Subject: Arc welding robot for our contract cells

We run welding cells inside our customers' factories. The robots stay ours: we are paid by the metre of weld and pay for every repair. We need a floor-standing, six-axis arc welding robot, 600 a year.

It must carry 6 kg at the tool face, with the load's centre up to 100 mm ahead of the face and 50 mm off its axis. We need 1,250 mm of reach from the vertical axis to the wrist centre, and 300° of swing. The arm's axes should turn at 100°/s and the wrist's at 200°/s. The torch must return to a point within ±0.2 mm.

Our wire feeder handles 0.8 to 1.6 mm wire and weighs 100 N with its fittings. You choose its place, but fine wire must not drag. The hose package can pull with 250 N. We weld at up to 350 A, and none of that current may reach the robot's bearings.

The tool face is ISO 9409-1-40-4-M6. Some robots stand on concrete; others go straight onto machine frames with four M16 threads on a 300 mm square. Our controllers supply 200 V three-phase, for 3 kW of motors in total. Our hoists lift 250 kg, and that has to cover the complete robot with its stand and welding gear. Expect spatter, grinding dust and 5 to 40 °C. ISO 10218-1 applies.

One fitter with hand tools and that hoist must be able to change any motor within a shift.

We can pay about €16,000 each, without controller and welding source. You are a machine builder working in small series, so please keep tooling for the whole robot under €200,000. Your welding bay can spare about three hours per robot.

## Design

**1. What the torch and the floor ask**

The payload weighs 59 N. With 123 mm from bend axis to tool face, its centre lies √(223² + 50²) = 229 mm from that axis, which gives 13.5 N m on the bend and roll axes. Two arm drives at 1,000 N m peak react together into the turret. With weight and thrust I take 3,000 N m at the foot, or 3,000 / (2 × 0.3) = 5 kN per foot bolt.

**2. Reach without a straight elbow**

The shoulder stands 210 mm out from the vertical axis. The lower arm is 500 mm long. The wrist centre is 715 mm along and 105 mm above the elbow, so 723 mm away. The elbow stops at 150°, before the arms line up. Shoulder to wrist is then 1,202 mm, and the reach is 1,412 mm.

**3. Keeping the elbow's motor off the arm**

- *Motor at the elbow:* simpler, but its 14 kg adds 14 × 9.81 × 0.5 = 69 N m to the shoulder, which would also hold the forearm's own moment. Weight and payload of the stretched arm then come to an estimated 340 + 69 = 409 N m.
- *Motor on the turret, with crank and link:* the link takes the forearm's own moment to the turret, so weight loads the shoulder with less than 340 N m.

The second wins. Crank and tail are both 180 mm long and the link is as long as the lower arm, so the forearm keeps its pitch when only the shoulder moves.

**4. One drive for three arm axes**

Each arm axis gets a 900 W motor and a 153:1 cycloidal reducer: 2.86 × 153 × 0.8 = 350 N m.

- J1 carries no weight. At an estimated 60 kg m² stretched, 350 N m reaches 100°/s in 0.3 s.
- J2 needs about 340 − 123 = 217 N m, since J3 takes its share, and the hose package can add 250 × 0.5 = 125 N m.
- J3 holds an estimated 10 kg of forearm, 2 kg of wrist and the payload: 9.81 × (10 × 0.54 + 2 × 0.74 + 6 × 0.94) = 123 N m. A smaller drive would do, but one type means 1,800 a year at a better price, and one spare on the van.

The reducers' own main bearings carry turret, lower arm and crank. Separate slewing bearings would add cost and machined seats.

**5. The link's force at full stretch**

At 150° the link's lever shrinks to 180 × sin 156° = 73 mm, so J3's peak puts 1,000 / 0.073 = 13.7 kN through it. Its full complement roller bearings are rated 49 kN static. The crank takes this force nearly 60 mm out of its own plane, so it is ductile iron. In front of a pocketed bay for the cables, the turret's cheeks are solid and 36 mm thick from deck to reducer ring.

**6. A wrist that can be repaired from the side**

- *Motors behind the elbow, driving through nested shafts:* better balanced, but a long train to strip for one bearing.
- *Motors across the forearm, with belts under side covers:* the two 0.94 kg motors add only 9 N m to J3.

I take the belts. J4 and J5 have 20:32 belts and 50:1 strain wave reducers: 0.32 × 80 × 0.72 = 18.4 N m. J6 has a 1:1 belt, mitre gears and 50:1, for 11.5 N m against 59 × 0.05 = 2.95. The reducers come last, so backlash ahead of them is divided by 50.

**7. Feeder close, current out**

A feeder on the floor would spare J2 about 100 × 0.5 = 50 N m, but would push fine wire through a long conduit. I put it above the elbow, where it does not roll with the forearm. Phenolic laminate parts it from its bracket, and the torch set from the wrist. No screw bridges either joint.

**8. Cables through turning joints**

The harness makes about three turns round a tower in the base, which also holds J1's motor. It crosses the shoulder in a free loop and runs inside the lower arm. J5's and J6's leads pass J4's 21 mm bore. Hose package and torch cable stay outside, where they wear and are quickly changed.

**9. Castings within the tooling money**

There are ten aluminium casting shapes and one in iron, so €200,000 leaves about €18,000 each. That pays for patterns and core boxes, not for dies of this size. Welded arms would take far more of the welding bay's three hours, so only the pedestal and the connector box's corners are welded. Sand casting asks for about 1.5° of draft, 2 to 3 mm of stock on most machined faces, and rounded cores.

**10. Stops and brakes**

All six motors have spring-applied brakes. J1's dog meets a sleeved post at 180° − asin(38/243) = 171°; the post bends in a full-speed overrun and is renewed. The hatch cover sits in the middle of the turret's side, where its corners reach √(55² + 215.5²) = 222 mm and pass the post's sleeve, which begins at 225 mm; 10 mm off the middle, one would touch it. J2 and J3 have elastic buffers. The wrist has software limits only.

**Making**

- Base, turret, arms, link, wrist housing, hood and covers: A356, sand cast and milled. Base, turret, lower arm, upper arm and wrist housing are heat-treated to T6.
- Crank: ductile iron, sand cast and milled.
- Pedestal: S235 tube and plate, welded, with the top ground.
- Flat covers, brackets and connector box: laser-cut sheet, bent where needed.
- Caps, hubs and pulleys: turned 6061-T6. Pins and shafts: turned 42CrMo4.
- Insulating pieces: phenolic laminate, sawn or turned.
- Bought: motors, reducers, bearings, belts, seals, connectors, feeder, torch and shock sensor.

**Assembly**

1. Set the base on the pedestal's two dowels and hold it down with four screw clamps over its foot's edge until its foot bolts are tight. Lower in J1's drive, lay the harness and bolt on the turret.
2. Place lower arm and crank between the cheeks with their reducers, then motors and covers.
3. Build the roll drive into the upper arm. Fit elbow pin and link.
4. Bolt on the forearm. Build the wrist between its tines and shim the mitre gears.
5. Fit wrist motors and belts. Draw the harness through the arms and plug the motors in: J1's in the connector box, J2's and J3's on the turret's deck, the others under the hood. Then add tool flange, insulation, sensor and torch.
6. Mount the feeder. Tighten the foot bolts last, with a ring spanner under the base's rim.

**Check against the brief**

- 6 kg payload: wrist axes have the torque. J2's 342 of 350 N m with the hose pulling is the thinnest margin and rests on estimated masses, so it isn't shown. The moment must be worked out from the parts' real masses before release; above 350 N m, the arm must get lighter or the feeder must move. To be tested.
- Reach 1,250 mm: met, 1,412 mm. Swing 300°: met, 340° between the limits.
- Speeds: met at rated motor speed, with 118°/s on the arm and at least 223°/s at the wrist.
- ±0.2 mm: to be tested.
- Feeder, 100 N: to be tested. Hose pull, 250 N: in the worst direction the holder bends with 250 × 100 / 148 = 169 MPa against 235; the rest of the path is to be tested.
- Wire 0.8 to 1.6 mm: met by the feeder's rating, with the torch's tip and liner changed to suit. 350 A: hose connector, adapter and torch are rated for it, but the air-cooled torch's duty cycle isn't given, and its maker must confirm it for your welds. Drag of fine wire: to be tested.
- Current kept out of the bearings: about 3 mm between live and earthed metal at the tool; to be tested with voltage.
- Tool face and foot pattern: met, with four M6 on a 40 mm circle and four 18 mm holes on a 300 mm square. Concrete: the pedestal takes four M16 anchors, whose hold in the floor has still to be calculated.
- 200 V and 3 kW: met, 3 × 900 + 3 × 100 W.
- 250 kg: met on estimate, 206 kg, of which 8 kg is welding gear; with your feeder's full 10 kg on top it would be 216 kg.
- Spatter, dust and temperature: to be tested. ISO 10218-1: to be assessed, with the cell's fence guarding the crank.
- Motor change in a shift: missed for J1's motor, to be tested for the other five. J1's is the weak case, because the robot must be lifted off its pedestal. Before release it needs a service stand, one item beyond hand tools and hoist, to which it is bolted before anyone reaches under it. The stand's height and its footing against tipping have still to be worked out, and the model doesn't have it. J2's and J3's motors take their brakes with them, and a dead one can leave the arm at any angle. The service instructions, still to be written, must therefore have a webbing sling choked round the upper arm, just ahead of the feeder's mounts, and hung taut from the hoist before either motor comes off. It stays there until the new one is bolted in.
- €16,000 and €200,000: not costed; quotes for castings and bought parts are needed first. The shared arm drive, sand castings and reducer bearings serve both limits. Welding hours: to be tested.

Other weak spots: I estimate 119 MPa in the turret's deck at J3's peak, against 165 MPa yield, still to be tested. Yield doesn't cover fatigue from daily starts and stops, which needs its own sum before release. J1's bearing must be confirmed for 3,000 N m. The coiled harness nearly fills its ring at both ends of swing and needs a wear test.

design.py (build123d, millimetres) builds the pieces and their assembly, and ends with product, the parts list, where each made piece names the folder of its shop programs. Its other words: bodies: what moves as one, the first standing still; joins: how the copies of a body hold; joints: a tree, each at 0 in the pose drawn; loops: pins that close a linkage; couples: gears, screws, belts and cables; springs: their two ends; cables: drawn only; order: each copy with the way it comes from, and how far; show: about six seconds of the product at work; stands: false if it is held, hung or bolted down; mounted: what a wall, door or bench holds; yearly: how many are made in a year; spec: the ratings, loads, sizes and flows of such a product; drives: what moves each axis; tools: tool points with their payload; tolerances: datums, sizes and fits that matter, by piece. Part 1 of 6:

FILE: design.py
"""Six-axis arc welding robot with a parallelogram elbow drive, 6 kg payload."""

import math
from bisect import bisect
from functools import cache
from itertools import accumulate
from typing import NamedTuple

from build123d import *


# ---------------------------------------------------------------- axes and pose
SHOULDER_OUT, SHOULDER_H = 210, 600  # J2 from J1 and from the mounting face
LOWER_L, CRANK_L = 500, 180  # the sides of the parallelogram
ELBOW_UP, FORE_L, FLANGE_L = 105, 715, 123  # J3 to J4, J3 to the wrist centre, wrist centre to flange
TAIL_DROP = 6  # the tail's pin lies this many degrees under the line of the upper arm
SWING, LEAN, PITCH, ROLL, BEND, TWIST = 5, 15, 27, 12, 70, 23
LOWER_RANGE, ELBOW_RANGE = (30, 180), (35, 150)  # the lower arm above the level behind it; the angle between the arms
OVERRUN = 1.5  # the buffers are met so many degrees past the controller's limits

# ---------------------------------------------------------------- shop sizes
DRAFT = math.tan(math.radians(1.5))
STOCK = 3  # on cast faces that are machined
LEAD = 0.5  # lead-in chamfer, and the break on milled edges that a hand meets
BREAK_DIP, SAW_BREAK = 0.9, 0.3  # the chamfer mill's point runs so far under the face; the break on a tube's sawn ends
REAM_STOCK, REAM_LEAD = 0.2, 0.6  # the drill before a reamer is so much smaller, and goes so much deeper
SLIP, EASY, TIGHT = 0.02, 0.05, 0.005  # on the radius: a pilot's clearance in a bored and in a milled seat, a bearing journal's interference
PRESS, LIGHT_PRESS = 0.03, 0.012  # seats in aluminium are so much under size: for pins and large rings, for thin and small rings
FLOAT = 0.5  # axial room for a bearing whose shaft a reducer locates
PITCHES = {3: 0.5, 4: 0.7, 5: 0.8, 6: 1, 8: 1.25, 10: 1.5, 12: 1.75, 16: 2}
FINE = 1.5  # pitch of the threads for glands and sockets
PIN_D, PIN_L, GAUGE_D = 4, 12, 5  # clocking pins; the reamed holes in which a gauge sets each axis to its zero
DIAMOND_PLAY, DIAMOND_LAND, DIAMOND_WAIST = 0.02, 0.15, 0.6  # a diamond pin's head is so much under size; its lands and its waist as shares of the diameter
CLEAR = {3: 3.4, 4: 4.5, 5: 5.5, 6: 6.6, 8: 9, 10: 11, 16: 18}
HEAD = {3: 5.5, 4: 7, 5: 8.5, 6: 10, 8: 13, 10: 16, 16: 24}
SOCKET = {3: 2.5, 4: 3, 5: 4, 6: 5, 8: 6, 10: 8, 16: 14}

# ---------------------------------------------------------------- pedestal, base, turret
BEAM_W, BEAM_H, BEAM_T, BEAM_FRONT, BEAM_BACK, LEG_L = 160, 80, 4, 520, 280, 160
BLOCK_L, BLOCK_W, BLOCK_H, BLOCK_AT = 100, 80, 60, (-30, -245)
TOP_L, TOP_W, TOP_CORNER, TOP_T, TOP_STOCK = 440, 400, 30, 19.6, 0.4
PEDESTAL_H = BEAM_H + TOP_T
FOOT, FOOT_T, FOOT_HOLES, BASE_WASHER = 370, 22, 300, (17, 30, 3)  # the foot bolts have hexagon heads, for a ring spanner that comes in under the rim
FOOT_PIN_D, FOOT_PIN_L, FOOT_PIN_AT = 12, 30, (110, -172)  # two dowels place the base on the pedestal
BASE_R, RIM_R, RIM_Z, BASE_H, BASE_WALL = 190, 220, 104, 128, 9
TOWER_R, UPSTAND_R, UPSTAND_Z = 99, 192, 156  # the upstand reaches up inside the turret's skirt
FELT_Z, FELT_W, FELT_T, FELT_R = 138, 8, 6, 189  # the felt strip lies in a groove of the upstand
SKIRT_R, SKIRT_H, SKIRT_LEAD = 194, 17, 2.5  # the skirt's machined bore squeezes the felt by 1, and its chamfer slides over it
PAD_X, PAD_W, BOX_Z = 222, 228, 70
BOX_L, BOX_W, BOX_H, BOX_T, BOX_LIP = 103, 180, 112, 2, 22
PLUG_Y, PLUG_Z, SEAL_W, SEAL_T, SEAL_GAP = 42, -14, 8, 3, 2
BOARD_L, BOARD_W, BOARD_T, BOARD_HOLES, BOARD_AT, BOARD_UP = 80, 30, 1.6, (70, 20), 33, 8
PACK_PLUG_X, BACKUP_PLUG_X = -24, 24
# In an overrun at full speed the dog bends the mild steel post, which takes up 200 J in 10 mm at 20 kN and is then renewed
POST_R, POST_D, POST_H, POST_SINK, POST_LUG_R, BUFFER_T = 243, 24, 58, 48, 24, 6
EARTH_AT, FLOOR_T = (125, -30), 12  # the base's earth screw and the floor that it stands on
DRUM_R, DRUM_Z, DRUM_TOP, DECK_Z, DRUM_WALL = 208, 134, 244, 276, 11
J1_Z = 250  # output face of the J1 reducer
CHEEK_IN, CHEEK_OUT, CHEEK_R, CHEEK_WALL, CHEEK_BLEND = 104, 140, 106, 14, 24
WEB_TOP, WEB_R, WEB_BLEND = (-196, 358), 6, 30  # the front web's rim props the cheeks, and flares into each with this radius
CHEEK_BOSSES, CHEEK_BOSS_D = [(x, z) for x in (-155, -70) for z in (322, 427)], 25
EYE_X, EYE_Y, EYE_Z = -42, 123, 502
PORT_AT = (-95, 478)  # where the motor cables pass the cheeks
LIFT_EYE_X, LIFT_EYE_Z = -275, 706  # with this third eye, on the far cheek, the folded arm's centre of mass hangs between three slings
HARNESS_AT, HARNESS_D, DECK_SOCKETS = (-122, -44), 32, [(-55, 89), (-82, 76)]  # the wrist harness's hole; the motor's and the encoder's socket on each side
COIL_R, COIL_ENDS, COIL_TOP, CLAMP_H, CLAMP_HOLES, CLAMP_LUG_T = 138, (50, 90), 204, 44, 44, 13  # the inner harness and its clamps in base and turret
DRUM_SCREW_ANGLE, DRUM_SCREW_Z = -22, (156, 226)
J1_GAUGE_Z = (116, 144)  # a gauge with two pins bridges the base's rim and the turret's skirt
BUMPER_D, BUMPER_L, BUMPER_R, BUMPER_Z = 50, 30, 112, 50.5  # the buffers of J2, inside the near cheek
DOG_X, DOG_T, DOG_W, DOG_Z, DOG_H, DOG_HOLES, DOG_PAD_H = 224, 30, 40, 138, 145, (221, 245), 96
DOG_PINS, DOG_PIN_D, DOG_PIN_L = (200, 266), 16, 40
HATCH_X, HATCH_Y, HATCH_Z, HATCH_L, HATCH_W = 0, 213, 187, 110, 62  # centred, so that the cover's corners pass the stop post's sleeve
WINDOW_L, WINDOW_W, WINDOW_COVER = 120, 56, (152, 72)  # the hand hole in front of the turret's harness clamp, on the far side
DECK_CAP_R, DECK_CAP_PCD = 72, 130
DECK_BORE_R, DECK_RING_R, DECK_RING_T, DECK_RING_PCD = 73, 87, 10, 160  # the hub between reducer and deck

# ---------------------------------------------------------------- arm drives
RV_OUT_R, RV_PILOT_R, RV_R, RV_SEAT, RV_BACK = 67.5, 80, 95, 32, 56  # cycloidal reducer size 40, from its output face
RV_PCD, RV_BOLTS, RV_OUT_PCD, RV_RATIO = 175, 12, 100, 153
DOWEL_D, DOWEL_L, DOWEL_PCD = 8, 20, 112  # each output is centred by its pilot and clocked by one diamond pin; its bolts' friction carries the torque
FLANGE_T, FLANGE_BOSS_R, FLANGE_H = 20, 69, 28
MOTOR_PCD, MOTOR_PILOT_R, MOTOR_SHAFT_R = 115, 47.5, 9.5
HUB_Y, RECESS = 72, 3  # the J2 and J3 output faces from the middle plane; depth of their pilots
COVER_STEPS = [(76, 55), (56, 100), (42, 135)]  # radius, height
COVER_WALL, COVER_PCD, COVER_EAR, COVER_GLAND, DRIVE_CLOCK = 4.5, 172, 9, (77, 30), 30
GLAND_D, GLAND_BORE, PORT_D = 32, 25, 24  # each motor's plugs, 21 and 13 across, pass the gland without its insert and the cheek's port without its grommet
# Grease enters each reducer through the motor flange, passes the gears and the main bearings, and leaves by the output's bore and a plug in what it drives
GREASE_ANGLE, RV_BORE_R, GREASE_HOSE_D, GREASE_HOSE_AT = 285, 10, 6, (195, 50)

# ---------------------------------------------------------------- lower arm, crank, link
LOWER_ROWS = [(20, -68, 78, -62, 62, 5), (100, -43, 70, -61, 61, 6), (240, -40, 66, -60, 60, 6), (355, -38, 63, -60, 60, 6),
              (395, -39, 64, -72, 72, 6), (440, -43, 59, -76, 76, 6), (505, -45, 45, -76, 76, 6)]
LOWER_WALL, HUB_R, RELIEF_R, RELIEF_Z = 7, 82, 115, 26
RELIEF_BLEND = 20  # the fillet that leads the arm's box into its one-sided hub
WELL_R, WELL_Z, DRAIN_ANGLES, DRAIN_Z = 34, 36, (150, 210), (52, -63)  # the grease room in the hub; the outlets of lower arm and crank
WAY_D, WAY_BORE, WAY_Y, FLOOR_WALL, ARM_EARTH_AT = 32, 24, (34, 26), 12, (48, 28)  # the harness's bushes in the arm's two bulkheads; the arm's earth screw
GRIP_BORE, GRIP_OFFSET = 18, 2.5  # the lower bush squeezes the bundle, whose core lies off centre beside the feeder encoder's lead
EAR_R, EAR_IN, EAR_OUT, EAR_LIP, FORK_X, CAP_PCD = 50, 44, 78, 3, 436, 80
PANEL_X, PANEL_Y, PANEL_L, PANEL_W, PANEL_Z, PANEL_T = 234, 13, 264, 94, 63, 2.5
LEDGE, LEDGE_Z, SPARE_AT = (60, 93, -42, 67), 67, (400, -37, -45)  # the step above the hub; a spare thread for a hose clip
# In an overrun at full speed J3 carries 64 J. Either profile damper takes that up in 14 mm at 6.3 kN, about the peak torque of the drive
STOP_D, STOP_L, STOP_STROKE, STOP_FOOT, STOP_WALL = 40, 35, 16, 5, 14
SHUT_STOP, OPEN_STOP_X, OPEN_OVERRUN = (160, -42, -41), 332, 0.5  # met by a heel on the crank, and by a flat on the link's upper eye
GROOVE_Y, GROOVE_Z, BACK_RECESS, CUP_R = -33, 21, (250, 378, -28, 28), 29  # the arm's back makes room for the link and the tail over the damper's whole stroke
HORN, HORN_SKEW = [(BUMPER_L + 6, 60, 6), (62, 52, 6), (48, 125, 6), (BUMPER_L + 6, 125, 6)], 30  # the lugs on the hub that meet the buffers of J2
GUIDE_AT, GUIDE_Z, GUIDE_PCD, GUIDE_HOLE = (-178, 25), 22, 128, 28  # the harness guide under the hub
HORN_GAUGE, CRANK_GAUGE, GAUGE_ANGLES = (43, 110), 140, (145, -60)  # the lower arm and the crank stand at these angles when their pins go in
CRANK_R, CRANK_T, PIVOT_R, PIVOT_Z = 74, 23, 29, 24
LINK_R, LINK_Z, LINK_W, LINK_T, LINK_SEAT, LINK_PCD, LINK_FLAT = 31, 20, 18, 15, -14, 52, 28
LINK_LUGS = [(135, 9), (222, 8), (435, 12)]
ELBOW_BEARING, LINK_BEARING = (35, 62, 18), (20, 42, 30)  # lower arm and crank each run on their reducer's main bearings alone
LINK_SHANK_D, LINK_SHANK_L, LINK_FLANGE_R, LINK_BOLT_Z = 28, 30, 23, 61  # the link's pins in crank and tail

# ---------------------------------------------------------------- upper arm
NOSE_X, BACK_X = -300, 120
UPPER_ROWS = [(-305, -62, 62, -62, 62, 2), (-265, -63, 68, -65, 65, 2.2), (-150, -57, 68, -64, 64, 2.8), (-90, -52, 66, -62, 62, 4),
              (50, -52, 70, -62, 62, 5), (125, -52, 99, -65, 65, 8)]
UPPER_WALL, LUG_R, LUG_Z, SLOT_Z = 7, 44, 40, 14
INLET_AT, INLET_SLOPE, INLET_D, INLET_BORE = (-16, -63), 55, 24, 14  # the harness is gripped where it enters above the elbow pin
TAIL_END, TAIL_TOP, TAIL_Z, TAIL_BACK = 272, -53, 40, 62
SIDE_PORT, SIDE_PORT_D, SIDE_FACE = (58, -12), 40, 66
FACET, FACET_Z, CREASE, CREASE_Z = [(-190, -6, 4), (-97, 5, 4), (-89, 30, 4), (-112, 42, 4), (-148, 44, 4)], 65, [(-96, 50, 3), (61, 42, 3)], 63  # raised on the near side
FEEDER_PAD_X, FEEDER_PAD_Z, FEEDER_PAD_Y = (-95, 10), (-30, 30), 76
HOOD_EARS, HOOD_Z, HOOD_WALL, HOOD_EAR = [(-20, 72), (-20, -72), (55, 72), (55, -72)], 64, 4, 10
HOOD_COVER_AT, HOOD_COVER_TILT, HOOD_COVER_SIZE, HOOD_OPENING = (286.5, 29), 10, (70, 74), (42, 44)  # over the J4 encoder and the plugs
CABLE_SLOT_R, CABLE_SLOT_ANGLE, CABLE_SLOT_L, CABLE_SLOT_W = 53.5, 240, 34, 20  # a socket of the harness passes it beside the other five cables
PANEL_POSTS, POST_SPACER_L, HOOD_SOCKET_R, HOOD_SOCKET_ANGLES = [(-2, -49.5), (-2, 49.5)], 70, 33, (75, 285, 117, 159, 201, 243)
SOCKET_NECK, SOCKET_TAIL, SOCKET_NUT_T, MOUNT_THREADS = 10, 16, 4, (20, 12)  # the harness's sockets, for the arm motors and for the rest
SOCKET_BUSH_T, SOCKET_BUSH_L = 2, 8  # the deck's holes pass the sockets' collars, and take slit bushes that the nuts squeeze
ROLL_BEARING, RETAINER_T, RETAINER_PCD, ROLL_BORE_R = (60, 85, 13), 12, 104, 10.5
ROLL_PCD, ROLL_BOLTS, ROLL_PIN_R, ACCESS_D = 38, 8, 24, 50  # the forearm's joint with the roll shaft

# ---------------------------------------------------------------- forearm and wrist
FORE_R, FORE_Z, TINE_Z, GAP_X, NECK_X, NECK_END, NECK_R = 55, 48, 32, 76, 376, 401, 58
ROOT_L = 20  # over this length a 45 degree cone leads the box's walls and corners into the round flange
SIDE_H, SIDE_WALL, SIDE_BOLT_R = 24, 3.5, 49.5
SIDE_RELIEF_R, SIDE_RELIEF_H = 45, 12  # the front bosses are milled clear of the reducer's flange and the bearing cap
SIDE_SCREWS = [(x, s * SIDE_BOLT_R) for x in (105, 230, 355) for s in (1, -1)] + [(-SIDE_BOLT_R / 2, s * SIDE_BOLT_R * math.sin(math.pi / 3)) for s in (1, -1)]
WAVE_R, WAVE_FLANGE_R, WAVE_FLANGE_T, WAVE_PILOT_R, WAVE_PCD = 35, 43, 5, 25, 78  # strain wave reducer size 20
WAVE_OUT, WAVE_OUT_R, WAVE_INNER_PCD, WAVE_OUTER_PCD, WAVE_PIN_PCD, WAVE_RATIO = 21, 32, 36, 58, 38, 50
WAVE_PIN_L = 10  # the diamond pin that clocks an output is pressed into the driven piece, so that no press force passes the reducer's bearing
SERVO_PCD, SERVO_PILOT_R, SHAFT_R = 70, 25, 4
WRIST_KEY, KEY_L, KEY_UP, KEYWAY_UP = 3, 8, 1.2, 1.4  # DIN 6885 3 x 3, as on the motors' 8 mm shafts; its top and the hub's keyway above the shaft
PLATE_L, PLATE_W, PLATE_T, PLATE_SLOTS, POST_LENGTH = 60, 86, 4, (36, 76), 24
BELT_PITCH, BELT_W, BELT_T, SMALL, LARGE, PULLEY_W, PULLEY_UP = 5, 9, 1.7, 20, 32, 11, 7
GROOVE_R, GROOVE_DEEP, GROOVE_FLANK, TOOTH_TIP_R = 1.6, 2.2, 6, 0.45  # HTD 5M
ROLL_BELT, BEND_BELT, TWIST_BELT = 240, 500, 650
WRIST_R, WRIST_Z, WRIST_NECK_R, WRIST_FACE, CAVITY_R, CAVITY_Z, HUB_PCD = 38, 30, 28, 84, 23, 19, 56
MITRE_M, MITRE_TEETH, MITRE_BACK, MITRE_PIN_Z, MITRE_PIN_D, SHIM_T = 1.25, 20, 23, 19, 3, 1
MESH_SHIM = 0.5  # picked from 0.2 to 0.8 to move each mitre gear with its shaft and bearings
HUB_BEARING, CROSS_BEARING, TWIST_BEARING = (30, 47, 9), (8, 19, 6), (12, 32, 10)
TOOL_T, TOOL_R, TOOL_PCD, TOOL_SPIGOT_R, TOOL_RECESS_R, TOOL_STEP = 13, 34, 40, 25, 12.5, 6  # ISO 9409-1-40-4-M6

# ---------------------------------------------------------------- welding gear
ISOLATOR_T, ISOLATOR_R, ISOLATOR_PCD, ISOLATOR_FOOT = 20, 37, 58, 7  # the insulating flange keeps the welding current out of the wrist
SENSOR_H, SENSOR_R, SENSOR_PCD = 42, 45, 66
HOLDER_T, HOLDER_R, TORCH_OUT, TORCH_R, CLAMP_R, SLIT = 15, 41, 105, 17, 26, 4
TORCH_TOP, TORCH_BODY, TORCH_NECK, TORCH_BEND = -75, 60, 50, 22  # along the torch, from the holder
COLLAR_R, COLLAR_T, COLLAR_PIN = 26, 6, 22  # the torch's collar seats on the holder, and its pin clocks the bent neck
BRACKET_X, BRACKET_L, BRACKET_W, BRACKET_Y, BRACKET_H, BRACKET_T = 18, 280, 128, 163, 73, 2.5
MOUNT_W, MOUNT_H, MOUNT_L, MOUNT_SCREW_Y = 30, 32, BRACKET_W - 2 * BRACKET_T - 0.2, 99  # insulating blocks under the bracket
MOUNT_SINK, WASHER, FOOT_WASHER = 12, (8.4, 16, 1.6), (6.4, 12, 1.6)
FEEDER_FOOT, FEEDER_PAD_HOLES = ([(x, s * z) for x in (-65, -20) for s in (-1, 1)] for z in (46, 22))
FOOT_X, FOOT_L, FOOT_W, FOOT_PAD_T, FOOT_SINK = -42.5, 69, 112, 20, 13.5  # the phenolic pad under the feeder's foot; no screw passes right through it
WIRE_Y, WIRE_Z, ROLL_X = 254, 32, (-95, -55)
INSULATOR_X, INSULATOR_L, INSULATOR_W, INSULATOR_H, INSULATOR_HOLES = 95, 110, 50, 36, (-20, 40)
HOSE_X, HOSE_Y, HOSE_Z, HOSE_D, HOSE_T = 224, 126, 25, 28, 4
BAND_AT, BAND_SLOPE, BAND_L = (413, 73, 18), -55, 24  # the band round the hose package
TIE_AT, TIE_SKEW, TORCH_CABLE_D, SENSOR_LEAD_D = (-655, 239, 22), 16, 22, 6  # a tie holds the shock sensor's lead to the torch cable
SUPPLY_D, MARKER_X, MARKER_Z, MARKER_SLOPE = 28, 475, (137, 145), (26, 17)  # the controller's two cables, and the band that marks each


def pitch_radius(teeth):
    return teeth * BELT_PITCH / (2 * math.pi)


def tip_radius(teeth):
    return round(pitch_radius(teeth) - 0.57, 2)


def centres(belt, driven):
    """The distance between a motor's pulley and the driven one that a stock belt gives."""
    free = belt - (SMALL + driven) * BELT_PITCH / 2
    return round((free + math.sqrt(free ** 2 - 8 * (pitch_radius(driven) - pitch_radius(SMALL)) ** 2)) / 4, 1)


ROLL_MOTOR_Y, BEND_MOTOR_X, TWIST_MOTOR_X = centres(ROLL_BELT, LARGE), centres(BEND_BELT, LARGE), centres(TWIST_BELT, SMALL)
TAIL_X, TAIL_Y = CRANK_L * math.cos(math.radians(TAIL_DROP)), -ELBOW_UP - CRANK_L * math.sin(math.radians(TAIL_DROP))
TOWER_Z = J1_Z - RV_BACK - FLANGE_T


# ================================================================ frames
WAYS = {"+Z": ((1, 0, 0), (0, 0, 1)), "-Z": ((1, 0, 0), (0, 0, -1)), "+X": ((0, 1, 0), (1, 0, 0)),
        "-X": ((0, 1, 0), (-1, 0, 0)), "+Y": ((1, 0, 0), (0, 1, 0)), "-Y": ((1, 0, 0), (0, -1, 0))}


def at(x=0, y=0, z=0, way="+Z"):
    """A place on a face that looks along way."""
    return Location(Plane((x, y, z), *WAYS[way]))


def up(z):
    return Pos(0, 0, z)


def spin(angle):
    return Rot(0, 0, angle)


def bolt_circle(place, pcd, count, start=0):
    return [place * spin(start + 360 * k / count) * Pos(pcd / 2, 0) for k in range(count)]


def corners(place, length, width):
    return [place * Pos(x * length / 2, y * width / 2) for x in (-1, 1) for y in (-1, 1)]


OVER = at(way="-Z")
SIDES = (at(), OVER)
DOWEL = spin(15) * Pos(DOWEL_PCD / 2, 0)
WAVE_PIN, WAVE_OUTER = Pos(WAVE_PIN_PCD / 2, 0), bolt_circle(at(), WAVE_OUTER_PCD, 8, 22.5)
# The links have X along them and Z along the shoulder's axis.
TURRET = up(PEDESTAL_H)
BASE = TURRET * spin(-SWING)
FLOOR = spin(-SWING)
SHOULDER = TURRET * at(-SHOULDER_OUT, 0, SHOULDER_H, "-Y")
LOWER = SHOULDER * spin(90 - LEAN)
CRANK = SHOULDER * spin(PITCH - TAIL_DROP)
LINK = SHOULDER * Pos((spin(PITCH - TAIL_DROP) * Pos(CRANK_L, 0)).position) * spin(90 - LEAN)
ELBOW = LOWER * Pos(LOWER_L, 0)
UPPER = ELBOW * spin(PITCH + LEAN - 90) * Pos(0, ELBOW_UP)
FORE = UPPER * Pos(-FORE_L, 0) * Rot(-ROLL, 0, 0)
WRIST = FORE * spin(BEND)
TOOL = WRIST * at(-FLANGE_L, way="-X") * spin(90 + TWIST)


# ================================================================ sculpted and drafted bodies
def section(x, y0, y1, z0, z1, n):
    """A full oval across X, whose halves lean in from the parting plane z = 0. n: 2 an ellipse, 6 nearly square."""
    y, half, edges = (y0 + y1) / 2, (y1 - y0) / 2, []
    for high in (z1, z0):
        lean = DRAFT * abs(high)
        turns = [k * math.pi / 400 for k in range(401)]
        rise = [abs(math.sin(t)) ** (2 / n) if 0 < k < 400 else 0 for k, t in enumerate(turns)]
        fine = [Vector(x, y + (half - lean * r) * math.copysign(abs(math.cos(t)) ** (2 / n), math.cos(t)), high * r) for t, r in zip(turns, rise)]
        run = [0, *accumulate((b - a).length for a, b in zip(fine, fine[1:]))]
        spots = [(bisect(run, s := run[-1] * k / 12) - 1, s) for k in range(1, 12)]
        points = [fine[0], *(fine[i] + (fine[i + 1] - fine[i]) * ((s - run[i]) / (run[i + 1] - run[i])) for i, s in spots), fine[-1]]
        ways = [Vector(0, -lean, way * high).normalized() * (run[-1] / 12) for way in (1, -1)]
        edges.append(Edge.make_spline(points, ways, parameters=list(range(13)), scale=False))
    return Wire(edges)


def row_at(rows, x):
    """The row at x, on curves that pass through the given rows and never overshoot them."""
    rates = [[(v - u) / (b[0] - a[0]) for u, v in zip(a, b)] for a, b in zip(rows, rows[1:])]
    slopes = [rates[0], *([2 * p * q / (p + q) if p * q > 0 else 0 for p, q in zip(a, b)] for a, b in zip(rates, rates[1:])), rates[-1]]
    k = min(max(bisect([r[0] for r in rows], x) - 1, 0), len(rows) - 2)
    h = rows[k + 1][0] - rows[k][0]
    t = (x - rows[k][0]) / h
    return [(1 + 2 * t) * (1 - t) ** 2 * a + t * (1 - t) ** 2 * h * p + t * t * (3 - 2 * t) * b + t * t * (t - 1) * h * q
            for a, b, p, q in zip(rows[k], rows[k + 1], slopes[k], slopes[k + 1])]


def lofted(rows, wall=0, span=None, count=18):
    """A smooth solid along X through rows (x, y0, y1, z0, z1, n); with wall, the room inside it over span."""
    x0, x1 = span or (rows[0][0], rows[-1][0])
    even = [row_at(rows, x0 + (x1 - x0) * k / (count - 1)) for k in range(count)]
    return Solid.make_loft([section(x, y0 + wall, y1 - wall, z0 + wall, z1 - wall, n) for x, y0, y1, z0, z1, n in even])


def tangents(circles, grow=0):
    """For each circle (x, y, r) of an anticlockwise outline: where the outline meets it, its middle, and where it leaves. r < 0 is a hollow corner."""
    circles = [(x, y, r + grow) for x, y, r in circles]
    normals = [math.atan2(b[1] - a[1], b[0] - a[0]) - math.acos((a[2] - b[2]) / math.dist(a[:2], b[:2])) for a, b in zip(circles, circles[1:] + circles[:1])]
    arcs = []
    for (x, y, r), before, after in zip(circles, normals[-1:] + normals, normals):
        turn = (after - before) % math.tau - (math.tau if r < 0 else 0)
        arcs.append([(x + r * math.cos(a), y + r * math.sin(a)) for a in (before, before + turn / 2, after)])
    return arcs


def outline(circles, grow=0, z=0):
    """The arcs and tangents round those circles, at height z."""
    arcs = [[(*p, z) for p in arc] for arc in tangents(circles, grow)]
    return Wire([e for arc, onward in zip(arcs, arcs[1:] + arcs[:1]) for e in (Edge.make_three_point_arc(*arc), Edge.make_line(arc[2], onward[0]))])


def oblong(x0, x1, y0, y1, r):
    return [(x0 + r, y0 + r, r), (x1 - r, y0 + r, r), (x1 - r, y1 - r, r), (x0 + r, y1 - r, r)]


def centred(length, width, r):
    return oblong(-length / 2, length / 2, -width / 2, width / 2, r)


def heel(place, reach, length, r=8):
    """Two corners of an outline, with a flat between them that lies at reach along the place's Y."""
    return [(p.X, p.Y, r) for p in ((place * Pos(s * (length / 2 - r), reach - r)).position for s in (1, -1))]


def prism(circles, z0, z1, grow=0):
    return Solid.extrude(Face(outline(circles, grow, z0)), (0, 0, z1 - z0))


def slab(circles, z0, z1, edge=0, grow=0, draft=DRAFT):
    """The outline from z0 to z1, drafted away from z = 0 (or from the end nearer to it), with its far edges rounded."""
    levels = [z0, 0, z1] if z0 < 0 < z1 else [z0, z1]
    far = max(-z0, z1)
    solid = Solid.make_loft([outline(circles, grow + draft * (far - abs(z)), z) for z in levels], ruled=True)
    ends = [z for z in (z0, z1) if z0 < 0 < z1 or abs(z) == far]
    rims = [e for e in solid.edges() if any(abs(e.position_at(0.3).Z - z) + abs(e.position_at(0.7).Z - z) < 1e-4 for z in ends)]
    return solid.fillet(edge, rims) if edge else solid


def revolved(points):
    """A solid round Z from (r, z) or (r, z, corner radius)."""
    face = Face(Wire.make_polygon([(p[0], 0, p[1]) for p in points]))
    for r, z, radius in (p for p in points if len(p) == 3):
        face = face.fillet_2d(radius, [min(face.vertices(), key=lambda v: math.hypot(v.X - r, v.Z - z))])
    return Solid.revolve(face, 360, Axis.Z)


def boss(r, z0, z1, edge=0, draft=DRAFT):
    """A round boss from z0 to its face at z1, drafted away from z = 0 or from z0."""
    way = math.copysign(1, z1 - z0)
    rim = lambda z: (r, z, edge) if edge else (r, z)
    if z0 * z1 < 0:
        return revolved([(0, z0), rim(z0), (r + draft * max(abs(z0), abs(z1)), 0), rim(z1), (0, z1)])
    return revolved([(0, z0), (r + draft * way * (z1 - z0), z0), rim(z1), (0, z1)])


def peg(r, z0, z1):
    """A rod with drafted ends, for a parting that holds its X and Z."""
    return rod(r, z0 - r, z1 + r) & at(way="-Y") * slab(oblong(-r - 5, r + 5, z0, z1, 2), -r - 1, r + 1)


def rod(r, z0, z1):
    return Solid.make_cylinder(r, z1 - z0, Plane((0, 0, z0)))


def brick(x0, x1, y0, y1, z0, z1):
    return Solid.make_box(x1 - x0, y1 - y0, z1 - z0, Plane((x0, y0, z0)))


def joined(first, *others):
    return first.fuse(*others)


# ================================================================ machined features
class Cut(NamedTuple):
    """A machined feature. Its place lies on the finished face, with Z out of the metal."""
    kind: str
    place: Location
    d: float
    depth: float = 0
    inner: float = 0  # what is cast or cut open already, the spigot that stays, or the radius of a rim's corners
    over: float = 0  # metal that may stand above the place
    width: float = 0
    through: bool = False
    pitch: float = 0  # of a thread that isn't coarse
    lead: float = LEAD


def faced(place, d, width=0, inner=0, over=STOCK + 1):
    """A round face of diameter d, or a flat one d long and width wide."""
    return [Cut("face", place, d, 0, inner, over, width)]


def bored(place, d, depth, inner=0, lead=LEAD):
    """An H7 seat with a lead-in."""
    return [Cut("seat", place, d, depth, inner, lead=lead)]


def pocket(place, d, depth, inner=0, over=0):
    return [Cut("pocket", place, d, depth, inner, over)]


def spigot(place, d, depth, around):
    """A journal of diameter d, left standing by clearing the metal out to around."""
    return [Cut("spigot", place, around, depth, d)]


def rim_broken(place, d, width=0, corner=0):
    """A chamfer round a face of diameter d, or round one d long and width wide."""
    return [Cut("rim", place, d, BREAK_DIP, corner, width=width)]


def mouth_broken(place, d):
    return [Cut("mouth", place, d)]


def ring_groove(place, d, floor, width):
    """A groove round a journal of diameter d, from the place downward."""
    return [Cut("groove", place, d, width, floor)]


def drilled(places, d, depth, over=0):
    return [Cut("hole", p, d, depth, over=over) for p in places]


def reamed(places, d, depth, over=0):
    return [Cut("reamed", p, d, depth, over=over) for p in places]


def tapped(places, size, depth, through=False, pitch=0):
    return [Cut("thread", p, size, depth, through=through, pitch=pitch) for p in places]


def slot(floor, length, width, over):
    """A round-ended slot along the place's X."""
    return [Cut("slot", floor, length - width, over=over, width=width)]


def sunk(places, size, depth, thickness):
    """Clearance holes, counterbored for socket heads."""
    return [Cut("counterbore", p, HEAD[size] + 1, depth) for p in places] + drilled(places, CLEAR[size], thickness + 1)


def dowel_hole(face):
    """The H7 hole for the diamond pin of the reducer whose output lies on this face."""
    return reamed([face * DOWEL], DOWEL_D, DOWEL_L / 2 + 1.5)


def pin_holes(places, d=PIN_D, length=PIN_L):
    """Each takes one half of a dowel."""
    return reamed(places, d, length / 2 + 1)


def gauge_holes(places, depth=7):
    return reamed(places, GAUGE_D, depth, over=2)


def tap_drill(cut):
    """Diameter and depth of the hole under a thread."""
    pitch = cut.pitch or PITCHES[cut.d]
    return round(cut.d - pitch + 0.001, 1), cut.depth + (2 * pitch + 0.5 if cut.through else 2.5 * pitch), pitch


def removed(cuts):
    """The metal that these features take away."""
    solids = []
    for c in cuts:
        r, top, point = c.d / 2, c.over + 0.01, math.tan(math.radians(20))
        if c.kind == "face":
            tool = prism(oblong(-r, r, -c.width / 2, c.width / 2, 10), 0, c.over) if c.width else revolved(tube(c.inner, c.d, 0, c.over))
        elif c.kind == "seat":
            tool = revolved([(0, 0), (r + c.lead, 0), (r, -c.lead), (r, -c.depth), (0, -c.depth)])
        elif c.kind == "mouth":
            tool = revolved([(0, 0), (r + c.lead, 0), (r - c.lead, -2 * c.lead), (0, -2 * c.lead)])
        elif c.kind == "rim" and c.width:
            edge = centred(c.d, c.width, c.inner)
            tool = prism(edge, -c.depth, c.lead, c.depth) - Solid.make_loft([outline(edge, -c.lead - z, z) for z in (-2 * c.depth, 2 * c.lead)], ruled=True)
        elif c.kind == "rim":
            tool = revolved([(r - 2 * c.lead, c.lead), (r - c.lead + c.depth, -c.depth), (r + 2 * c.depth, c.lead)])
        elif c.kind == "groove":
            tool = revolved(tube(c.inner, c.d + 1, -c.depth, 0))
        elif c.kind == "spigot":
            tool = revolved([(c.inner / 2 - LEAD, 0), (r, 0), (r, -c.depth), (c.inner / 2, -c.depth), (c.inner / 2, -LEAD)])
        elif c.kind in ("pocket", "counterbore"):
            tool = rod(r, -c.depth, top)
        elif c.kind == "flat":
            tool = brick(-r, r, -c.width / 2, c.width / 2, 0, c.over)
        elif c.kind == "slot":
            tool = prism([(x, 0, c.width / 2) for x in (-r, r)], 0, c.over)
        elif c.kind == "thread":
            d, deep, _ = tap_drill(c)
            full = deep - 0.5 if c.through else c.depth
            tool = revolved([(0, top), (r, top), (r, -full), (d / 2, -full), (d / 2, -deep), (0, -deep - d / 2 * point)])
        elif c.kind == "reamed":
            pilot, deep = r - REAM_STOCK / 2, c.depth + REAM_LEAD
            tool = revolved([(0, top), (r, top), (r, -c.depth), (pilot, -deep), (0, -deep - pilot * point)])
        else:
            tool = revolved([(0, top), (r, top), (r, -c.depth), (0, -c.depth - r * point)])
        solids.append(c.place * tool)
    return solids


def apart(a, b):
    return any(p > q + 0.1 for p, q in (*zip(a.min, b.max), *zip(b.min, a.max)))


def machine(cuts):
    """Takes the features off the part that is being built; those that lie apart go in one pass."""
    passes = []
    for tool in removed(cuts):
        box = tool.bounding_box(optimal=False)
        free = next((p for p in passes if all(apart(box, other) for _, other in p)), None)
        passes.append([(tool, box)]) if free is None else free.append((tool, box))
    for tools in passes:
        add([tool for tool, _ in tools], mode=Mode.SUBTRACT, clean=False)


def casting(skin, cores, cuts):
    with BuildPart() as part:
        add(skin)
        for core in cores:
            add(core, mode=Mode.SUBTRACT)
        machine(cuts)
    return part.part


def broken(profile, size=LEAD):
    """An anticlockwise lathe profile (r, z) with a chamfer on each square outside corner."""
    points = []
    for a, b, c in zip(profile[-1:] + profile, profile, profile[1:] + profile[:1]):
        u, v = Vector(b) - Vector(a), Vector(c) - Vector(b)
        if b[0] > 0 and u.normalized().cross(v.normalized()).Z > 0.99:
            cut = min(size, 0.3 * u.length, 0.3 * v.length)
            points += [(round(p.X, 3), round(p.Y, 3)) for p in (Vector(b) - u.normalized() * cut, Vector(b) + v.normalized() * cut)]
        else:
            points.append(b)
    return points


def turned(profile, cuts=(), lead=LEAD):
    with BuildPart() as part:
        with BuildSketch(Plane.XZ):
            Polygon(*(broken(profile, lead) if lead else profile), align=None)
        revolve(axis=Axis.Z)
        machine(cuts)
    return part.part


def tube(bore, outside, z0, z1):
    return [(bore / 2, z0), (outside / 2, z0), (outside / 2, z1), (bore / 2, z1)]


# ================================================================ base
FOOT_BOLTS = corners(at(z=FOOT_T), FOOT_HOLES, FOOT_HOLES)
BOX_PAD = at(PAD_X, 0, BOX_Z, "+X")
BOX_SCREWS = (BOX_W + BOX_LIP + 2, 80)
POST_SEAT = at(-POST_R, 0, RIM_Z)
POST_SCREW = POST_SEAT * at(-POST_LUG_R, 0, -POST_SINK / 2, "-X")
FOOT_PINS = [spin(a) * Pos(*FOOT_PIN_AT) for a in (0, 180)]
COIL_CLAMPS = [spin(COIL_ENDS[0]) * at(COIL_R, 0, FLOOR_T), spin(COIL_ENDS[1] - 90) * at(0, COIL_R - CLAMP_H / 2, COIL_TOP, "+Y") * spin(90)]
CLAMP_SCREWS = [Pos(s * CLAMP_HOLES / 2, 0) for s in (-1, 1)]
# J1's inlet looks down through the tower; a hose leads from it to a nipple in the far side of the box's pad
HOSE_WELL, HOSE_NIPPLE = spin(-GREASE_ANGLE) * at(RV_PCD / 2, 0, TOWER_Z), at(GREASE_HOSE_AT[0], PAD_W / 2 + 2.5, GREASE_HOSE_AT[1], "+Y")


@cache
def base_skin():
    half, top = FOOT / 2, BASE_H + STOCK
    foot = slab(oblong(-half, half, -half, half, 32), 0, FOOT_T + STOCK + 2, edge=4).moved(up(-STOCK))
    drum = revolved([(0, 10), (BASE_R + 2, 10), (BASE_R, RIM_Z - 6, 6), (RIM_R + 1, RIM_Z), (RIM_R, top), (0, top)])
    tower = boss(TOWER_R, 10, TOWER_Z + STOCK)
    pad = slab(oblong(120, PAD_X + 2, -PAD_W / 2, PAD_W / 2, 8), 0, top + STOCK - 2).moved(up(-STOCK))
    lug = slab([(-POST_R, 0, POST_LUG_R - 1), (-170, -46, 8), (-170, 46, 8)], RIM_Z - POST_SINK - 10, RIM_Z + 2)
    return joined(foot, drum, tower, pad, lug, boss(UPSTAND_R + 2, BASE_H, UPSTAND_Z + STOCK))


@cache
def base_room():
    """The ring in which the harness coils, the motor's well, and the windows between them and to the connector box."""
    inside, top = BASE_R - BASE_WALL, TOWER_Z + 30
    ring = revolved([(TOWER_R + 5, FLOOR_T, 6), (inside, FLOOR_T, 6), (inside, top), (TOWER_R + 0.5, top), (TOWER_R + 0.5, TOWER_Z - 5)])
    well = revolved([(0, -30), (TOWER_R - 10, -30), (TOWER_R - 10, TOWER_Z - 45, 10), (FLANGE_BOSS_R - STOCK, TOWER_Z - 22, 4), (FLANGE_BOSS_R - STOCK, top), (0, top)])
    window = at(0, 0, BOX_Z, "+X") * prism(oblong(-80, 80, -46, 46, 14), 150, PAD_X + 40)
    way = at(0, 0, FLOOR_T + 36, "+X") * prism(oblong(-28, 28, -30, 30, 14), 60, 130)
    return joined(ring, well, window, way)


def base_cuts():
    tower, upstand = at(z=TOWER_Z), at(z=UPSTAND_Z)
    return [*faced(OVER, 2 * PAD_X + 30, FOOT + 24), *pin_holes([p * OVER for p in FOOT_PINS], FOOT_PIN_D, FOOT_PIN_L),
            *faced(upstand, 2 * UPSTAND_R + 14, inner=2 * BASE_R - 30), *spigot(upstand, 2 * UPSTAND_R, UPSTAND_Z - BASE_H, 2 * RIM_R + 8),
            *ring_groove(at(z=FELT_Z + FELT_W), 2 * UPSTAND_R, 2 * FELT_R, FELT_W), *gauge_holes([at(0, RIM_R, J1_GAUGE_Z[0], "+Y")]),
            *drilled([HOSE_WELL], 14, 52), *tapped([HOSE_NIPPLE], 10, 11), *drilled([HOSE_NIPPLE], 8.5, 38),
            *faced(POST_SEAT, POST_D + 2 * BUFFER_T + 3), *reamed([POST_SEAT], POST_D, POST_SINK), *tapped([POST_SCREW * up(1)], 8, POST_LUG_R - POST_D / 2 + 1, through=True),
            *tapped([COIL_CLAMPS[0] * p * up(-FLOOR_T) * OVER for p in CLAMP_SCREWS], 6, FLOOR_T, through=True),
            *faced(tower, 2 * TOWER_R + 6, inner=120), *bored(tower, 2 * FLANGE_BOSS_R, 24, inner=2 * (FLANGE_BOSS_R - STOCK)),
            *tapped(bolt_circle(tower, RV_PCD, RV_BOLTS), 8, 19), *tapped([at(*EARTH_AT, 0, "-Z")], 4, FLOOR_T, through=True),
            *(Cut("counterbore", p * up(BASE_H - FOOT_T), 32, BASE_H - FOOT_T, over=STOCK) for p in FOOT_BOLTS),
            *drilled([p * up(-FOOT_T) * OVER for p in FOOT_BOLTS], CLEAR[16], FOOT_T + 3),
            *(Cut("flat", at(PAD_X + 10, 0, BASE_H / 2, way) * spin(90) * up(-1), PAD_W + 10, over=BASE_H / 2 + STOCK + 1, width=20) for way in ("+Z", "-Z")),
            *tapped(corners(BOX_PAD, *BOX_SCREWS), 5, 11)]


def make_base():
    return casting(base_skin(), [base_room()], base_cuts())


# ================================================================ turret
SIDE_VIEW = at(way="-Y")
CHEEK = [(-128, 222, 12), (88, 222, 8), (130, 492, -132), (-24, EYE_Z + STOCK - 10, 10), (-62, EYE_Z + STOCK + 14, -14),
         (-SHOULDER_OUT, SHOULDER_H, CHEEK_R), (-335, 245, -170)]
# The overhung arm and crank twist their cheeks, so each is solid from the deck to the reducer's ring
CHEEK_POCKET = [(-31, 300, 10), (36, 300, 10), (-28, 460, 10), (-66, 478, -8), (-86, 492, 10), (-114, 492, 10)]
CHEEK_FACES = [at(-SHOULDER_OUT, 0, SHOULDER_H, way) for way in ("-Y", "+Y")]
EYE_SEATS = [at(EYE_X, s * EYE_Y, EYE_Z) for s in (-1, 1)]
PORTS = [at(PORT_AT[0], s * CHEEK_OUT, PORT_AT[1], way) for s, way in ((-1, "-Y"), (1, "+Y"))]
BOSS_SEATS = [at(x, s * (CHEEK_OUT + 6), z, way) for s, way in ((-1, "-Y"), (1, "+Y")) for x, z in CHEEK_BOSSES]
HATCH = at(HATCH_X, -HATCH_Y, HATCH_Z, "-Y")
HATCH_SCREWS = (HATCH_L - 16, HATCH_W - 16)
WINDOW, WINDOW_SCREWS = at(0, HATCH_Y, COIL_TOP, "+Y"), [size - 16 for size in WINDOW_COVER]
COVER_PADS = [(p, length + 2, width + 2, 8) for p, length, width in ((HATCH, HATCH_L, HATCH_W), (WINDOW, *WINDOW_COVER))]
DOG_SEATS = [at(DOG_X, 0, z, "+X") for z in DOG_HOLES]
DECK = at(z=DECK_Z)
LIFT_EYE = at(LIFT_EYE_X, EYE_Y, LIFT_EYE_Z)
DOG_DOWELS = [at(DOG_X, 0, z, "+X") for z in DOG_PINS]
DRUM_SCREWS = [spin(DRUM_SCREW_ANGLE) * at(DRUM_R, 0, z, "+X") for z in DRUM_SCREW_Z]
MOTOR_SOCKETS, ENCODER_SOCKETS = ([at(x, s * y, DECK_Z - 1) for s in (-1, 1)] for x, y in DECK_SOCKETS)
LOWER_ENDS = [spin(angle + s * OVERRUN + HORN_SKEW) for angle, s in zip(LOWER_RANGE, (-1, 1))]
BUMPERS = [CHEEK_FACES[0] * end * at(0, s * BUMPER_R, BUMPER_Z, "+X") for end, s in zip(LOWER_ENDS, (-1, 1))]


@cache
def turret_drum():
    return revolved([(0, DRUM_Z - STOCK), (DRUM_R, DRUM_Z - STOCK), (DRUM_R, DRUM_TOP, 22), (DECK_RING_R + 2, DECK_Z - 1, 120), (0, DECK_Z - 1)])


def deck_ring():
    return boss(DECK_RING_R - 0.5, DECK_Z - 10, DECK_Z + 2, draft=0.3)


@cache
def turret_skin():
    drum, cheeks = turret_drum(), SIDE_VIEW * slab(CHEEK, -CHEEK_OUT, CHEEK_OUT, edge=7)
    body = joined(drum, cheeks).solid()
    body = body.fillet(CHEEK_BLEND, new_edges(drum, cheeks, combined=body))
    bosses = [at(x, 0, z, way) * boss(CHEEK_BOSS_D / 2 - 0.5, CHEEK_OUT - 5, CHEEK_OUT + 8, draft=0.25) for x, z in CHEEK_BOSSES for way in ("-Y", "+Y")]
    pads = [p * up(-HATCH_Y) * slab(centred(*size), HATCH_Y - 28, HATCH_Y + 2, draft=0.06) for p, *size in COVER_PADS]
    back = SIDE_VIEW * slab(oblong(150, DOG_X + 2, DOG_Z + DOG_H - DOG_PAD_H, DOG_Z + DOG_H, 12), -40, 40, edge=8)
    eye = SIDE_VIEW * slab([(LIFT_EYE_X + x, LIFT_EYE_Z + z, 5) for x, z in ((-24, -60), (40, -12), (12, -3), (-12, -3))], -CHEEK_OUT + 3, -CHEEK_IN + 5, edge=3)
    return joined(body, deck_ring(), back, *pads, eye, *bosses)


@cache
def turret_room():
    """The inside of the drum, with the band for the felt, the seat of the hub, and the hatch and the window to the harness; the clamp's lug stays."""
    inside, band = DRUM_R - DRUM_WALL, SKIRT_R - STOCK
    room = revolved([(0, DRUM_Z - 45), (band, DRUM_Z - 45), (band, DRUM_Z + SKIRT_H - 4), (inside, DRUM_Z + SKIRT_H + 2), (inside, DRUM_TOP - 8, 14), (DECK_RING_R + 10, DECK_Z - 14, 4),
                     (DECK_RING_R + 2, J1_Z + 3, 3), (DECK_BORE_R - STOCK, J1_Z + 3), (DECK_BORE_R - STOCK, DECK_Z + 2), (0, DECK_Z + 2)])
    lug = COIL_CLAMPS[1] * prism(oblong(COIL_TOP - DECK_Z, CLAMP_HOLES / 2 + 7, -15, 15, 6), -CLAMP_LUG_T, 0)
    return joined(room.cut(lug), *(p * up(-HATCH_Y) * slab(hole, 170, HATCH_Y + 24) for p, hole in ((HATCH, centred(76, 36, 10)), (WINDOW, centred(WINDOW_L, WINDOW_W, 14)))))

@cache
def turret_gap():
    """The room between the cheeks, with their pockets and the reducers' seats; the deck, the front web and the block for J2's buffers stay."""
    gap = SIDE_VIEW * slab(oblong(-350, 140, 215, 745, 20), -CHEEK_IN, CHEEK_IN)
    pockets = SIDE_VIEW * slab(CHEEK_POCKET, CHEEK_WALL - CHEEK_OUT, CHEEK_OUT - CHEEK_WALL, edge=6)
    web = SIDE_VIEW * prism([(-150, 235, 6), (-160, 290, 6), (*WEB_TOP, WEB_R)], -CHEEK_OUT, CHEEK_OUT)
    flare = [(WEB_R, CHEEK_IN, WEB_BLEND), (2 * WEB_BLEND, CHEEK_IN), (0, CHEEK_OUT)]
    rim = SIDE_VIEW * Pos(WEB_TOP) * revolved([*((r, -z, *blend) for r, z, *blend in flare[::-1]), *flare])
    rings = [p * boss(CHEEK_R - 5, CHEEK_OUT - 5, HUB_Y + 5, edge=4) for p in CHEEK_FACES]
    seats = [p * revolved([(0, 60), (RV_PILOT_R - STOCK, 60), (RV_PILOT_R - STOCK, HUB_Y + RV_SEAT + STOCK), (RV_R - 3, HUB_Y + RV_SEAT + STOCK), (RV_R - 5, CHEEK_OUT + 35), (0, CHEEK_OUT + 35)]) for p in CHEEK_FACES]
    corner = lambda k, r: (*tuple((LOWER_ENDS[k] * Pos(-3, (2 * k - 1) * r)).position)[:2], 3)
    near, far = BUMPER_R - BUMPER_D / 2 + 3, BUMPER_R + BUMPER_D / 2
    block = CHEEK_FACES[0] * prism([corner(1, near), corner(1, far), corner(0, far), corner(0, near)], BUMPER_Z - BUMPER_D / 2, CHEEK_OUT)
    block -= rod(DECK_RING_R + 20, DECK_Z, SHOULDER_H)  # room for the spindle that faces the deck
    pads = [p * boss(r, -14, 0, draft=0.1) for places, r in ((MOTOR_SOCKETS, 16), (ENCODER_SOCKETS, 12)) for p in places]
    stays = [turret_drum(), web, rim, *rings, deck_ring(), block, *pads]
    return joined(joined(gap, pockets).cut(*stays), *seats)


def turret_cuts():
    skirt = at(z=DRUM_Z, way="-Z")
    cuts = [*faced(DECK, 2 * DECK_RING_R + 2, inner=2 * DECK_BORE_R - 12), *bored(DECK, 2 * DECK_BORE_R, DECK_Z - J1_Z, inner=2 * (DECK_BORE_R - STOCK)),
            *tapped(bolt_circle(DECK, DECK_RING_PCD, 12, 15), 8, 17),
            *faced(skirt, 2 * DRUM_R + 8, inner=2 * SKIRT_R - 14), *bored(skirt, 2 * SKIRT_R, SKIRT_H, inner=2 * (SKIRT_R - STOCK), lead=SKIRT_LEAD),
            *faced(HATCH, HATCH_L + 20, HATCH_W + 20), *tapped(corners(HATCH, *HATCH_SCREWS), 4, 7.5),
            *faced(WINDOW, *(size + 20 for size in WINDOW_COVER)), *tapped(corners(WINDOW, *WINDOW_SCREWS), 4, 7.5),
            Cut("flat", at(DOG_X + 10, 0, DOG_Z + DOG_H - DOG_PAD_H - 2) * spin(90), 90, over=DOG_PAD_H + 3.5, width=20), *tapped(DOG_SEATS, 10, 17),
            Cut("flat", at(LIFT_EYE_X, CHEEK_IN - 1, LIFT_EYE_Z + 10, "+Y"), 56, over=CHEEK_OUT - CHEEK_IN + 2, width=20),
            *rim_broken(skirt, 2 * DRUM_R), *(c for pad in COVER_PADS for c in rim_broken(*pad)), *gauge_holes([at(0, DRUM_R, J1_GAUGE_Z[1], "+Y")]),
            *gauge_holes([CHEEK_FACES[0] * spin(GAUGE_ANGLES[0] + HORN_SKEW) * Pos(*HORN_GAUGE, CHEEK_OUT)], CHEEK_OUT - CHEEK_IN + 1),
            *gauge_holes([CHEEK_FACES[0] * spin(GAUGE_ANGLES[1]) * at(CRANK_GAUGE, 0, -CHEEK_OUT, "-Z")], CHEEK_OUT - CHEEK_IN + 1)]
    for face, eye, port in zip(CHEEK_FACES, EYE_SEATS, PORTS):
        seat = face * up(HUB_Y + RV_SEAT)
        cuts += [*pocket(face * up(CHEEK_OUT), 2 * RV_R + 2, CHEEK_OUT - HUB_Y - RV_SEAT, inner=2 * (RV_PILOT_R - STOCK), over=1),
                 *bored(seat, 2 * RV_PILOT_R, 29, inner=2 * (RV_PILOT_R - STOCK)), *tapped(bolt_circle(seat, RV_PCD, RV_BOLTS), 8, 19),
                 *mouth_broken(face * up(CHEEK_OUT), 2 * RV_R + 2), *faced(eye, 30, over=8), *tapped([eye], 10, 20), *drilled([port], PORT_D, CHEEK_WALL + 8, over=1)]
    return [*cuts, *(c for p in BOSS_SEATS for c in faced(p, 30) + rim_broken(p, CHEEK_BOSS_D)), *tapped(BOSS_SEATS, 8, 12)]


def turret_holes():
    """Those that are drilled in a jig."""
    return [*tapped(BUMPERS, 10, 15), *tapped([LIFT_EYE], 10, 20), *(c for p in DOG_DOWELS for c in bored(p, DOG_PIN_D, DOG_PIN_L / 2 + 1)),
            *drilled([at(*HARNESS_AT, DECK_Z - 29, "-Z")], HARNESS_D, 30), *tapped(DRUM_SCREWS, 8, DRUM_WALL + 1, through=True),
            *tapped([COIL_CLAMPS[1] * p for p in CLAMP_SCREWS], 6, CLAMP_LUG_T, through=True),
            *(c for places, d in zip((MOTOR_SOCKETS, ENCODER_SOCKETS), MOUNT_THREADS) for c in drilled(places, d + 2 * SOCKET_BUSH_T, 21))]


def make_turret():
    return casting(turret_skin(), [turret_room(), turret_gap()], turret_cuts() + turret_holes())


# ================================================================ shoulder cover
COVER_GLAND_SEAT = at(COVER_GLAND[0], 0, COVER_GLAND[1], "+X")


def cover_shell(wall, start):
    """The three steps over the motor's flange, body and encoder."""
    points, z0 = [(0, start)], start
    for (r, z), edge in zip(COVER_STEPS, (11, 8, 9)):
        points += [(r - wall, z0, 3 + wall / 2) if z0 > 0 else (r - wall, z0), (r - wall - 2 * DRAFT * (z - z0) / 1.5, z - wall, edge - wall)]
        z0 = z - wall
    return revolved([*points, (0, z0)])


@cache
def cover_skin():
    ears = [spin(a) * slab([(70, 0, 8), (COVER_PCD / 2, 0, 7)], 0, COVER_EAR + 4).moved(up(-2)) for a in range(45, 360, 90)]
    nose = slab(oblong(56, COVER_GLAND[0] + 1.5, -GLAND_D / 2 - 6, GLAND_D / 2 + 6, 4), 0, COVER_GLAND[1] + GLAND_D / 2 + 8, edge=3).moved(up(-2))
    return joined(cover_shell(0, -2), *ears, nose)


def cover_room():
    return cover_shell(COVER_WALL, -3)


def cover_cuts():
    ears = bolt_circle(at(z=COVER_EAR), COVER_PCD, 4, 45)
    return [*faced(OVER, COVER_PCD + 22, inner=130), *(c for p in ears for c in faced(p, 12)),
            *drilled([p * up(-COVER_EAR) * OVER for p in ears], CLEAR[5], COVER_EAR + 3),
            *faced(COVER_GLAND_SEAT, GLAND_D + 12), *tapped([COVER_GLAND_SEAT], GLAND_D, 10, through=True, pitch=FINE)]


def make_shoulder_cover():
    return casting(cover_skin(), [cover_room()], cover_cuts())


# ================================================================ lower arm
PANELS = [at(PANEL_X, PANEL_Y, s * PANEL_Z, way) for s, way in ((1, "+Z"), (-1, "-Z"))]
PANEL_SCREWS = [Pos(x * (PANEL_L / 2 - 20), y * (PANEL_W / 2 - 11)) for x in (-1, 0, 1) for y in (-1, 1)]
PANEL_PAD = (PANEL_L, PANEL_W - 4, 8)
EARS = [Pos(LOWER_L, 0) * side * up(EAR_OUT) for side in SIDES]
GREASE_BACK, GREASE_SINK = 61, 5
GREASE_SEATS = [ear * Pos(-GREASE_BACK, 0, -GREASE_SINK) for ear in EARS]
SPARE_SEAT = at(*SPARE_AT, "-Y")
OPEN_EYE = Pos(LOWER_L, 0) * spin(-ELBOW_RANGE[1] - TAIL_DROP - OPEN_OVERRUN) * Pos(CRANK_L, 0)
STOP_SEATS = [at(*SHUT_STOP, "-Y"), at(OPEN_STOP_X, round(OPEN_EYE.position.Y + LINK_FLAT + STOP_L, 1), 0, "-Y")]
SHUT_ANGLE = ELBOW_RANGE[0] + TAIL_DROP - OVERRUN  # between lower arm and crank, when the heel meets its damper
ARM_WAYS = [at(RELIEF_R - 4, WAY_Y[0], 0, "-X"), at(FORK_X + 0.4, WAY_Y[1], 0, "+X")]
ARM_EARTH = at(*ARM_EARTH_AT, GUIDE_Z, "-Z") * spin(180)
ARM_DRAIN, CRANK_DRAIN = (spin(a) * at(r, 0, z, "+X") for a, r, z in zip(DRAIN_ANGLES, (HUB_R + 1, CRANK_R + 0.5), DRAIN_Z))
HORNS = [HORN, [(x, -y, r) for x, y, r in HORN[::-1]]]
GUIDE_SCREWS = [spin(a) * at(GUIDE_PCD / 2, 0, GUIDE_Z, "-Z") for a in (90, 150)]


@cache
def lower_skin():
    hub = boss(HUB_R, -HUB_Y - RECESS - STOCK, HUB_Y + RECESS + STOCK)
    ears = Pos(LOWER_L, 0) * boss(EAR_R - 0.5, -EAR_OUT - STOCK, EAR_OUT + STOCK)
    frame = [(PANEL_X + x, PANEL_Y + y, r) for x, y, r in centred(*PANEL_PAD)]
    pads = [slab(frame, 44, PANEL_Z + 2), slab(frame, -PANEL_Z - 2, -44)]
    x, y, z = SHUT_STOP
    stop = slab(oblong(x - STOP_D / 2 + 1, x + STOP_D / 2 - 1, y - 2, -25, 4), z - STOP_D / 2 + 1, 0)
    horns = [spin(HORN_SKEW) * slab(horn, RELIEF_Z, HUB_Y + 2, edge=3) for horn in HORNS]
    well = boss(WELL_R, HUB_Y + 10, WELL_Z, edge=6, draft=2 * DRAFT)
    return joined(lofted(LOWER_ROWS), hub, ears, *pads, stop, *horns, slab(oblong(*LEDGE, 6), 40, LEDGE_Z, edge=2)) - well


@cache
def lower_cores():
    """The hollow with its windows and cable ways, the relief for the crank, the fork, and the back's groove, recess and cup."""
    x0, x1, y, z = BACK_RECESS
    window = slab(oblong(PANEL_X - 95, PANEL_X + 95, PANEL_Y - 24, PANEL_Y + 24, 16), -PANEL_Z - 25, PANEL_Z + 25)
    ways = [p * rod(WAY_D / 2 - STOCK, -24, 12) for p in ARM_WAYS]
    wall = LOWER_WALL + 1
    backing = [prism(oblong(x0 - wall, x1 + wall, -60, y + wall, 6), -EAR_OUT, z + wall + 4), prism(oblong(RELIEF_R, x0, -60, GROOVE_Y + wall, 6), -GROOVE_Z - wall, GROOVE_Z + wall),
               STOP_SEATS[0] * boss(STOP_D / 2, 0, -STOP_WALL - 4, edge=4),
               STOP_SEATS[1] * revolved([(0, 2 - STOP_WALL), (CUP_R + LOWER_WALL, 2 - STOP_WALL, 16), (CUP_R + LOWER_WALL, 40, 10), (0, 40)])]
    hollow = joined(lofted(LOWER_ROWS, wall, (RELIEF_R + 10, FORK_X - FLOOR_WALL), 22), window).cut(*backing)
    relief = revolved([(0, -HUB_Y - 25), (RELIEF_R - 2, -HUB_Y - 25), (RELIEF_R + 0.5, 0), (RELIEF_R - 0.2, RELIEF_Z, RELIEF_BLEND), (0, RELIEF_Z)])
    crank = spin(math.degrees(STOP_STROKE / SHUT_STOP[0]) - SHUT_ANGLE) * slab([(0, 0, 40), (130, 0, 32)], -HUB_Y - 20, GROOVE_Z - 6)
    relief = joined(relief, crank, *(spin(HORN_SKEW) * slab(horn, -RELIEF_Z, RELIEF_Z, grow=2) for horn in HORNS))
    relief = relief.cut(*(p * boss(9, -5, 0) for p in GUIDE_SCREWS), ARM_EARTH * boss(9, -5, 2))
    fork = slab(oblong(FORK_X + 1, LOWER_L + 90, -75, 95, 14), -EAR_IN, EAR_IN, edge=10)
    eye = Pos(LOWER_L, 0) * boss(ELBOW_BEARING[1] / 2 - STOCK - 2, -EAR_OUT - 20, EAR_OUT + 20)
    back = [slab(oblong(RELIEF_R - 30, x0 + 20, -70, GROOVE_Y - 0.5, 10), -GROOVE_Z, GROOVE_Z, edge=5), slab(oblong(x0, x1, -75, y - 0.5, 10), -EAR_OUT, z, edge=4, draft=0.7 * DRAFT),
            STOP_SEATS[1] * boss(CUP_R, 40, 2, edge=4)]
    return [joined(hollow, *ways, relief, fork, eye, *back)]
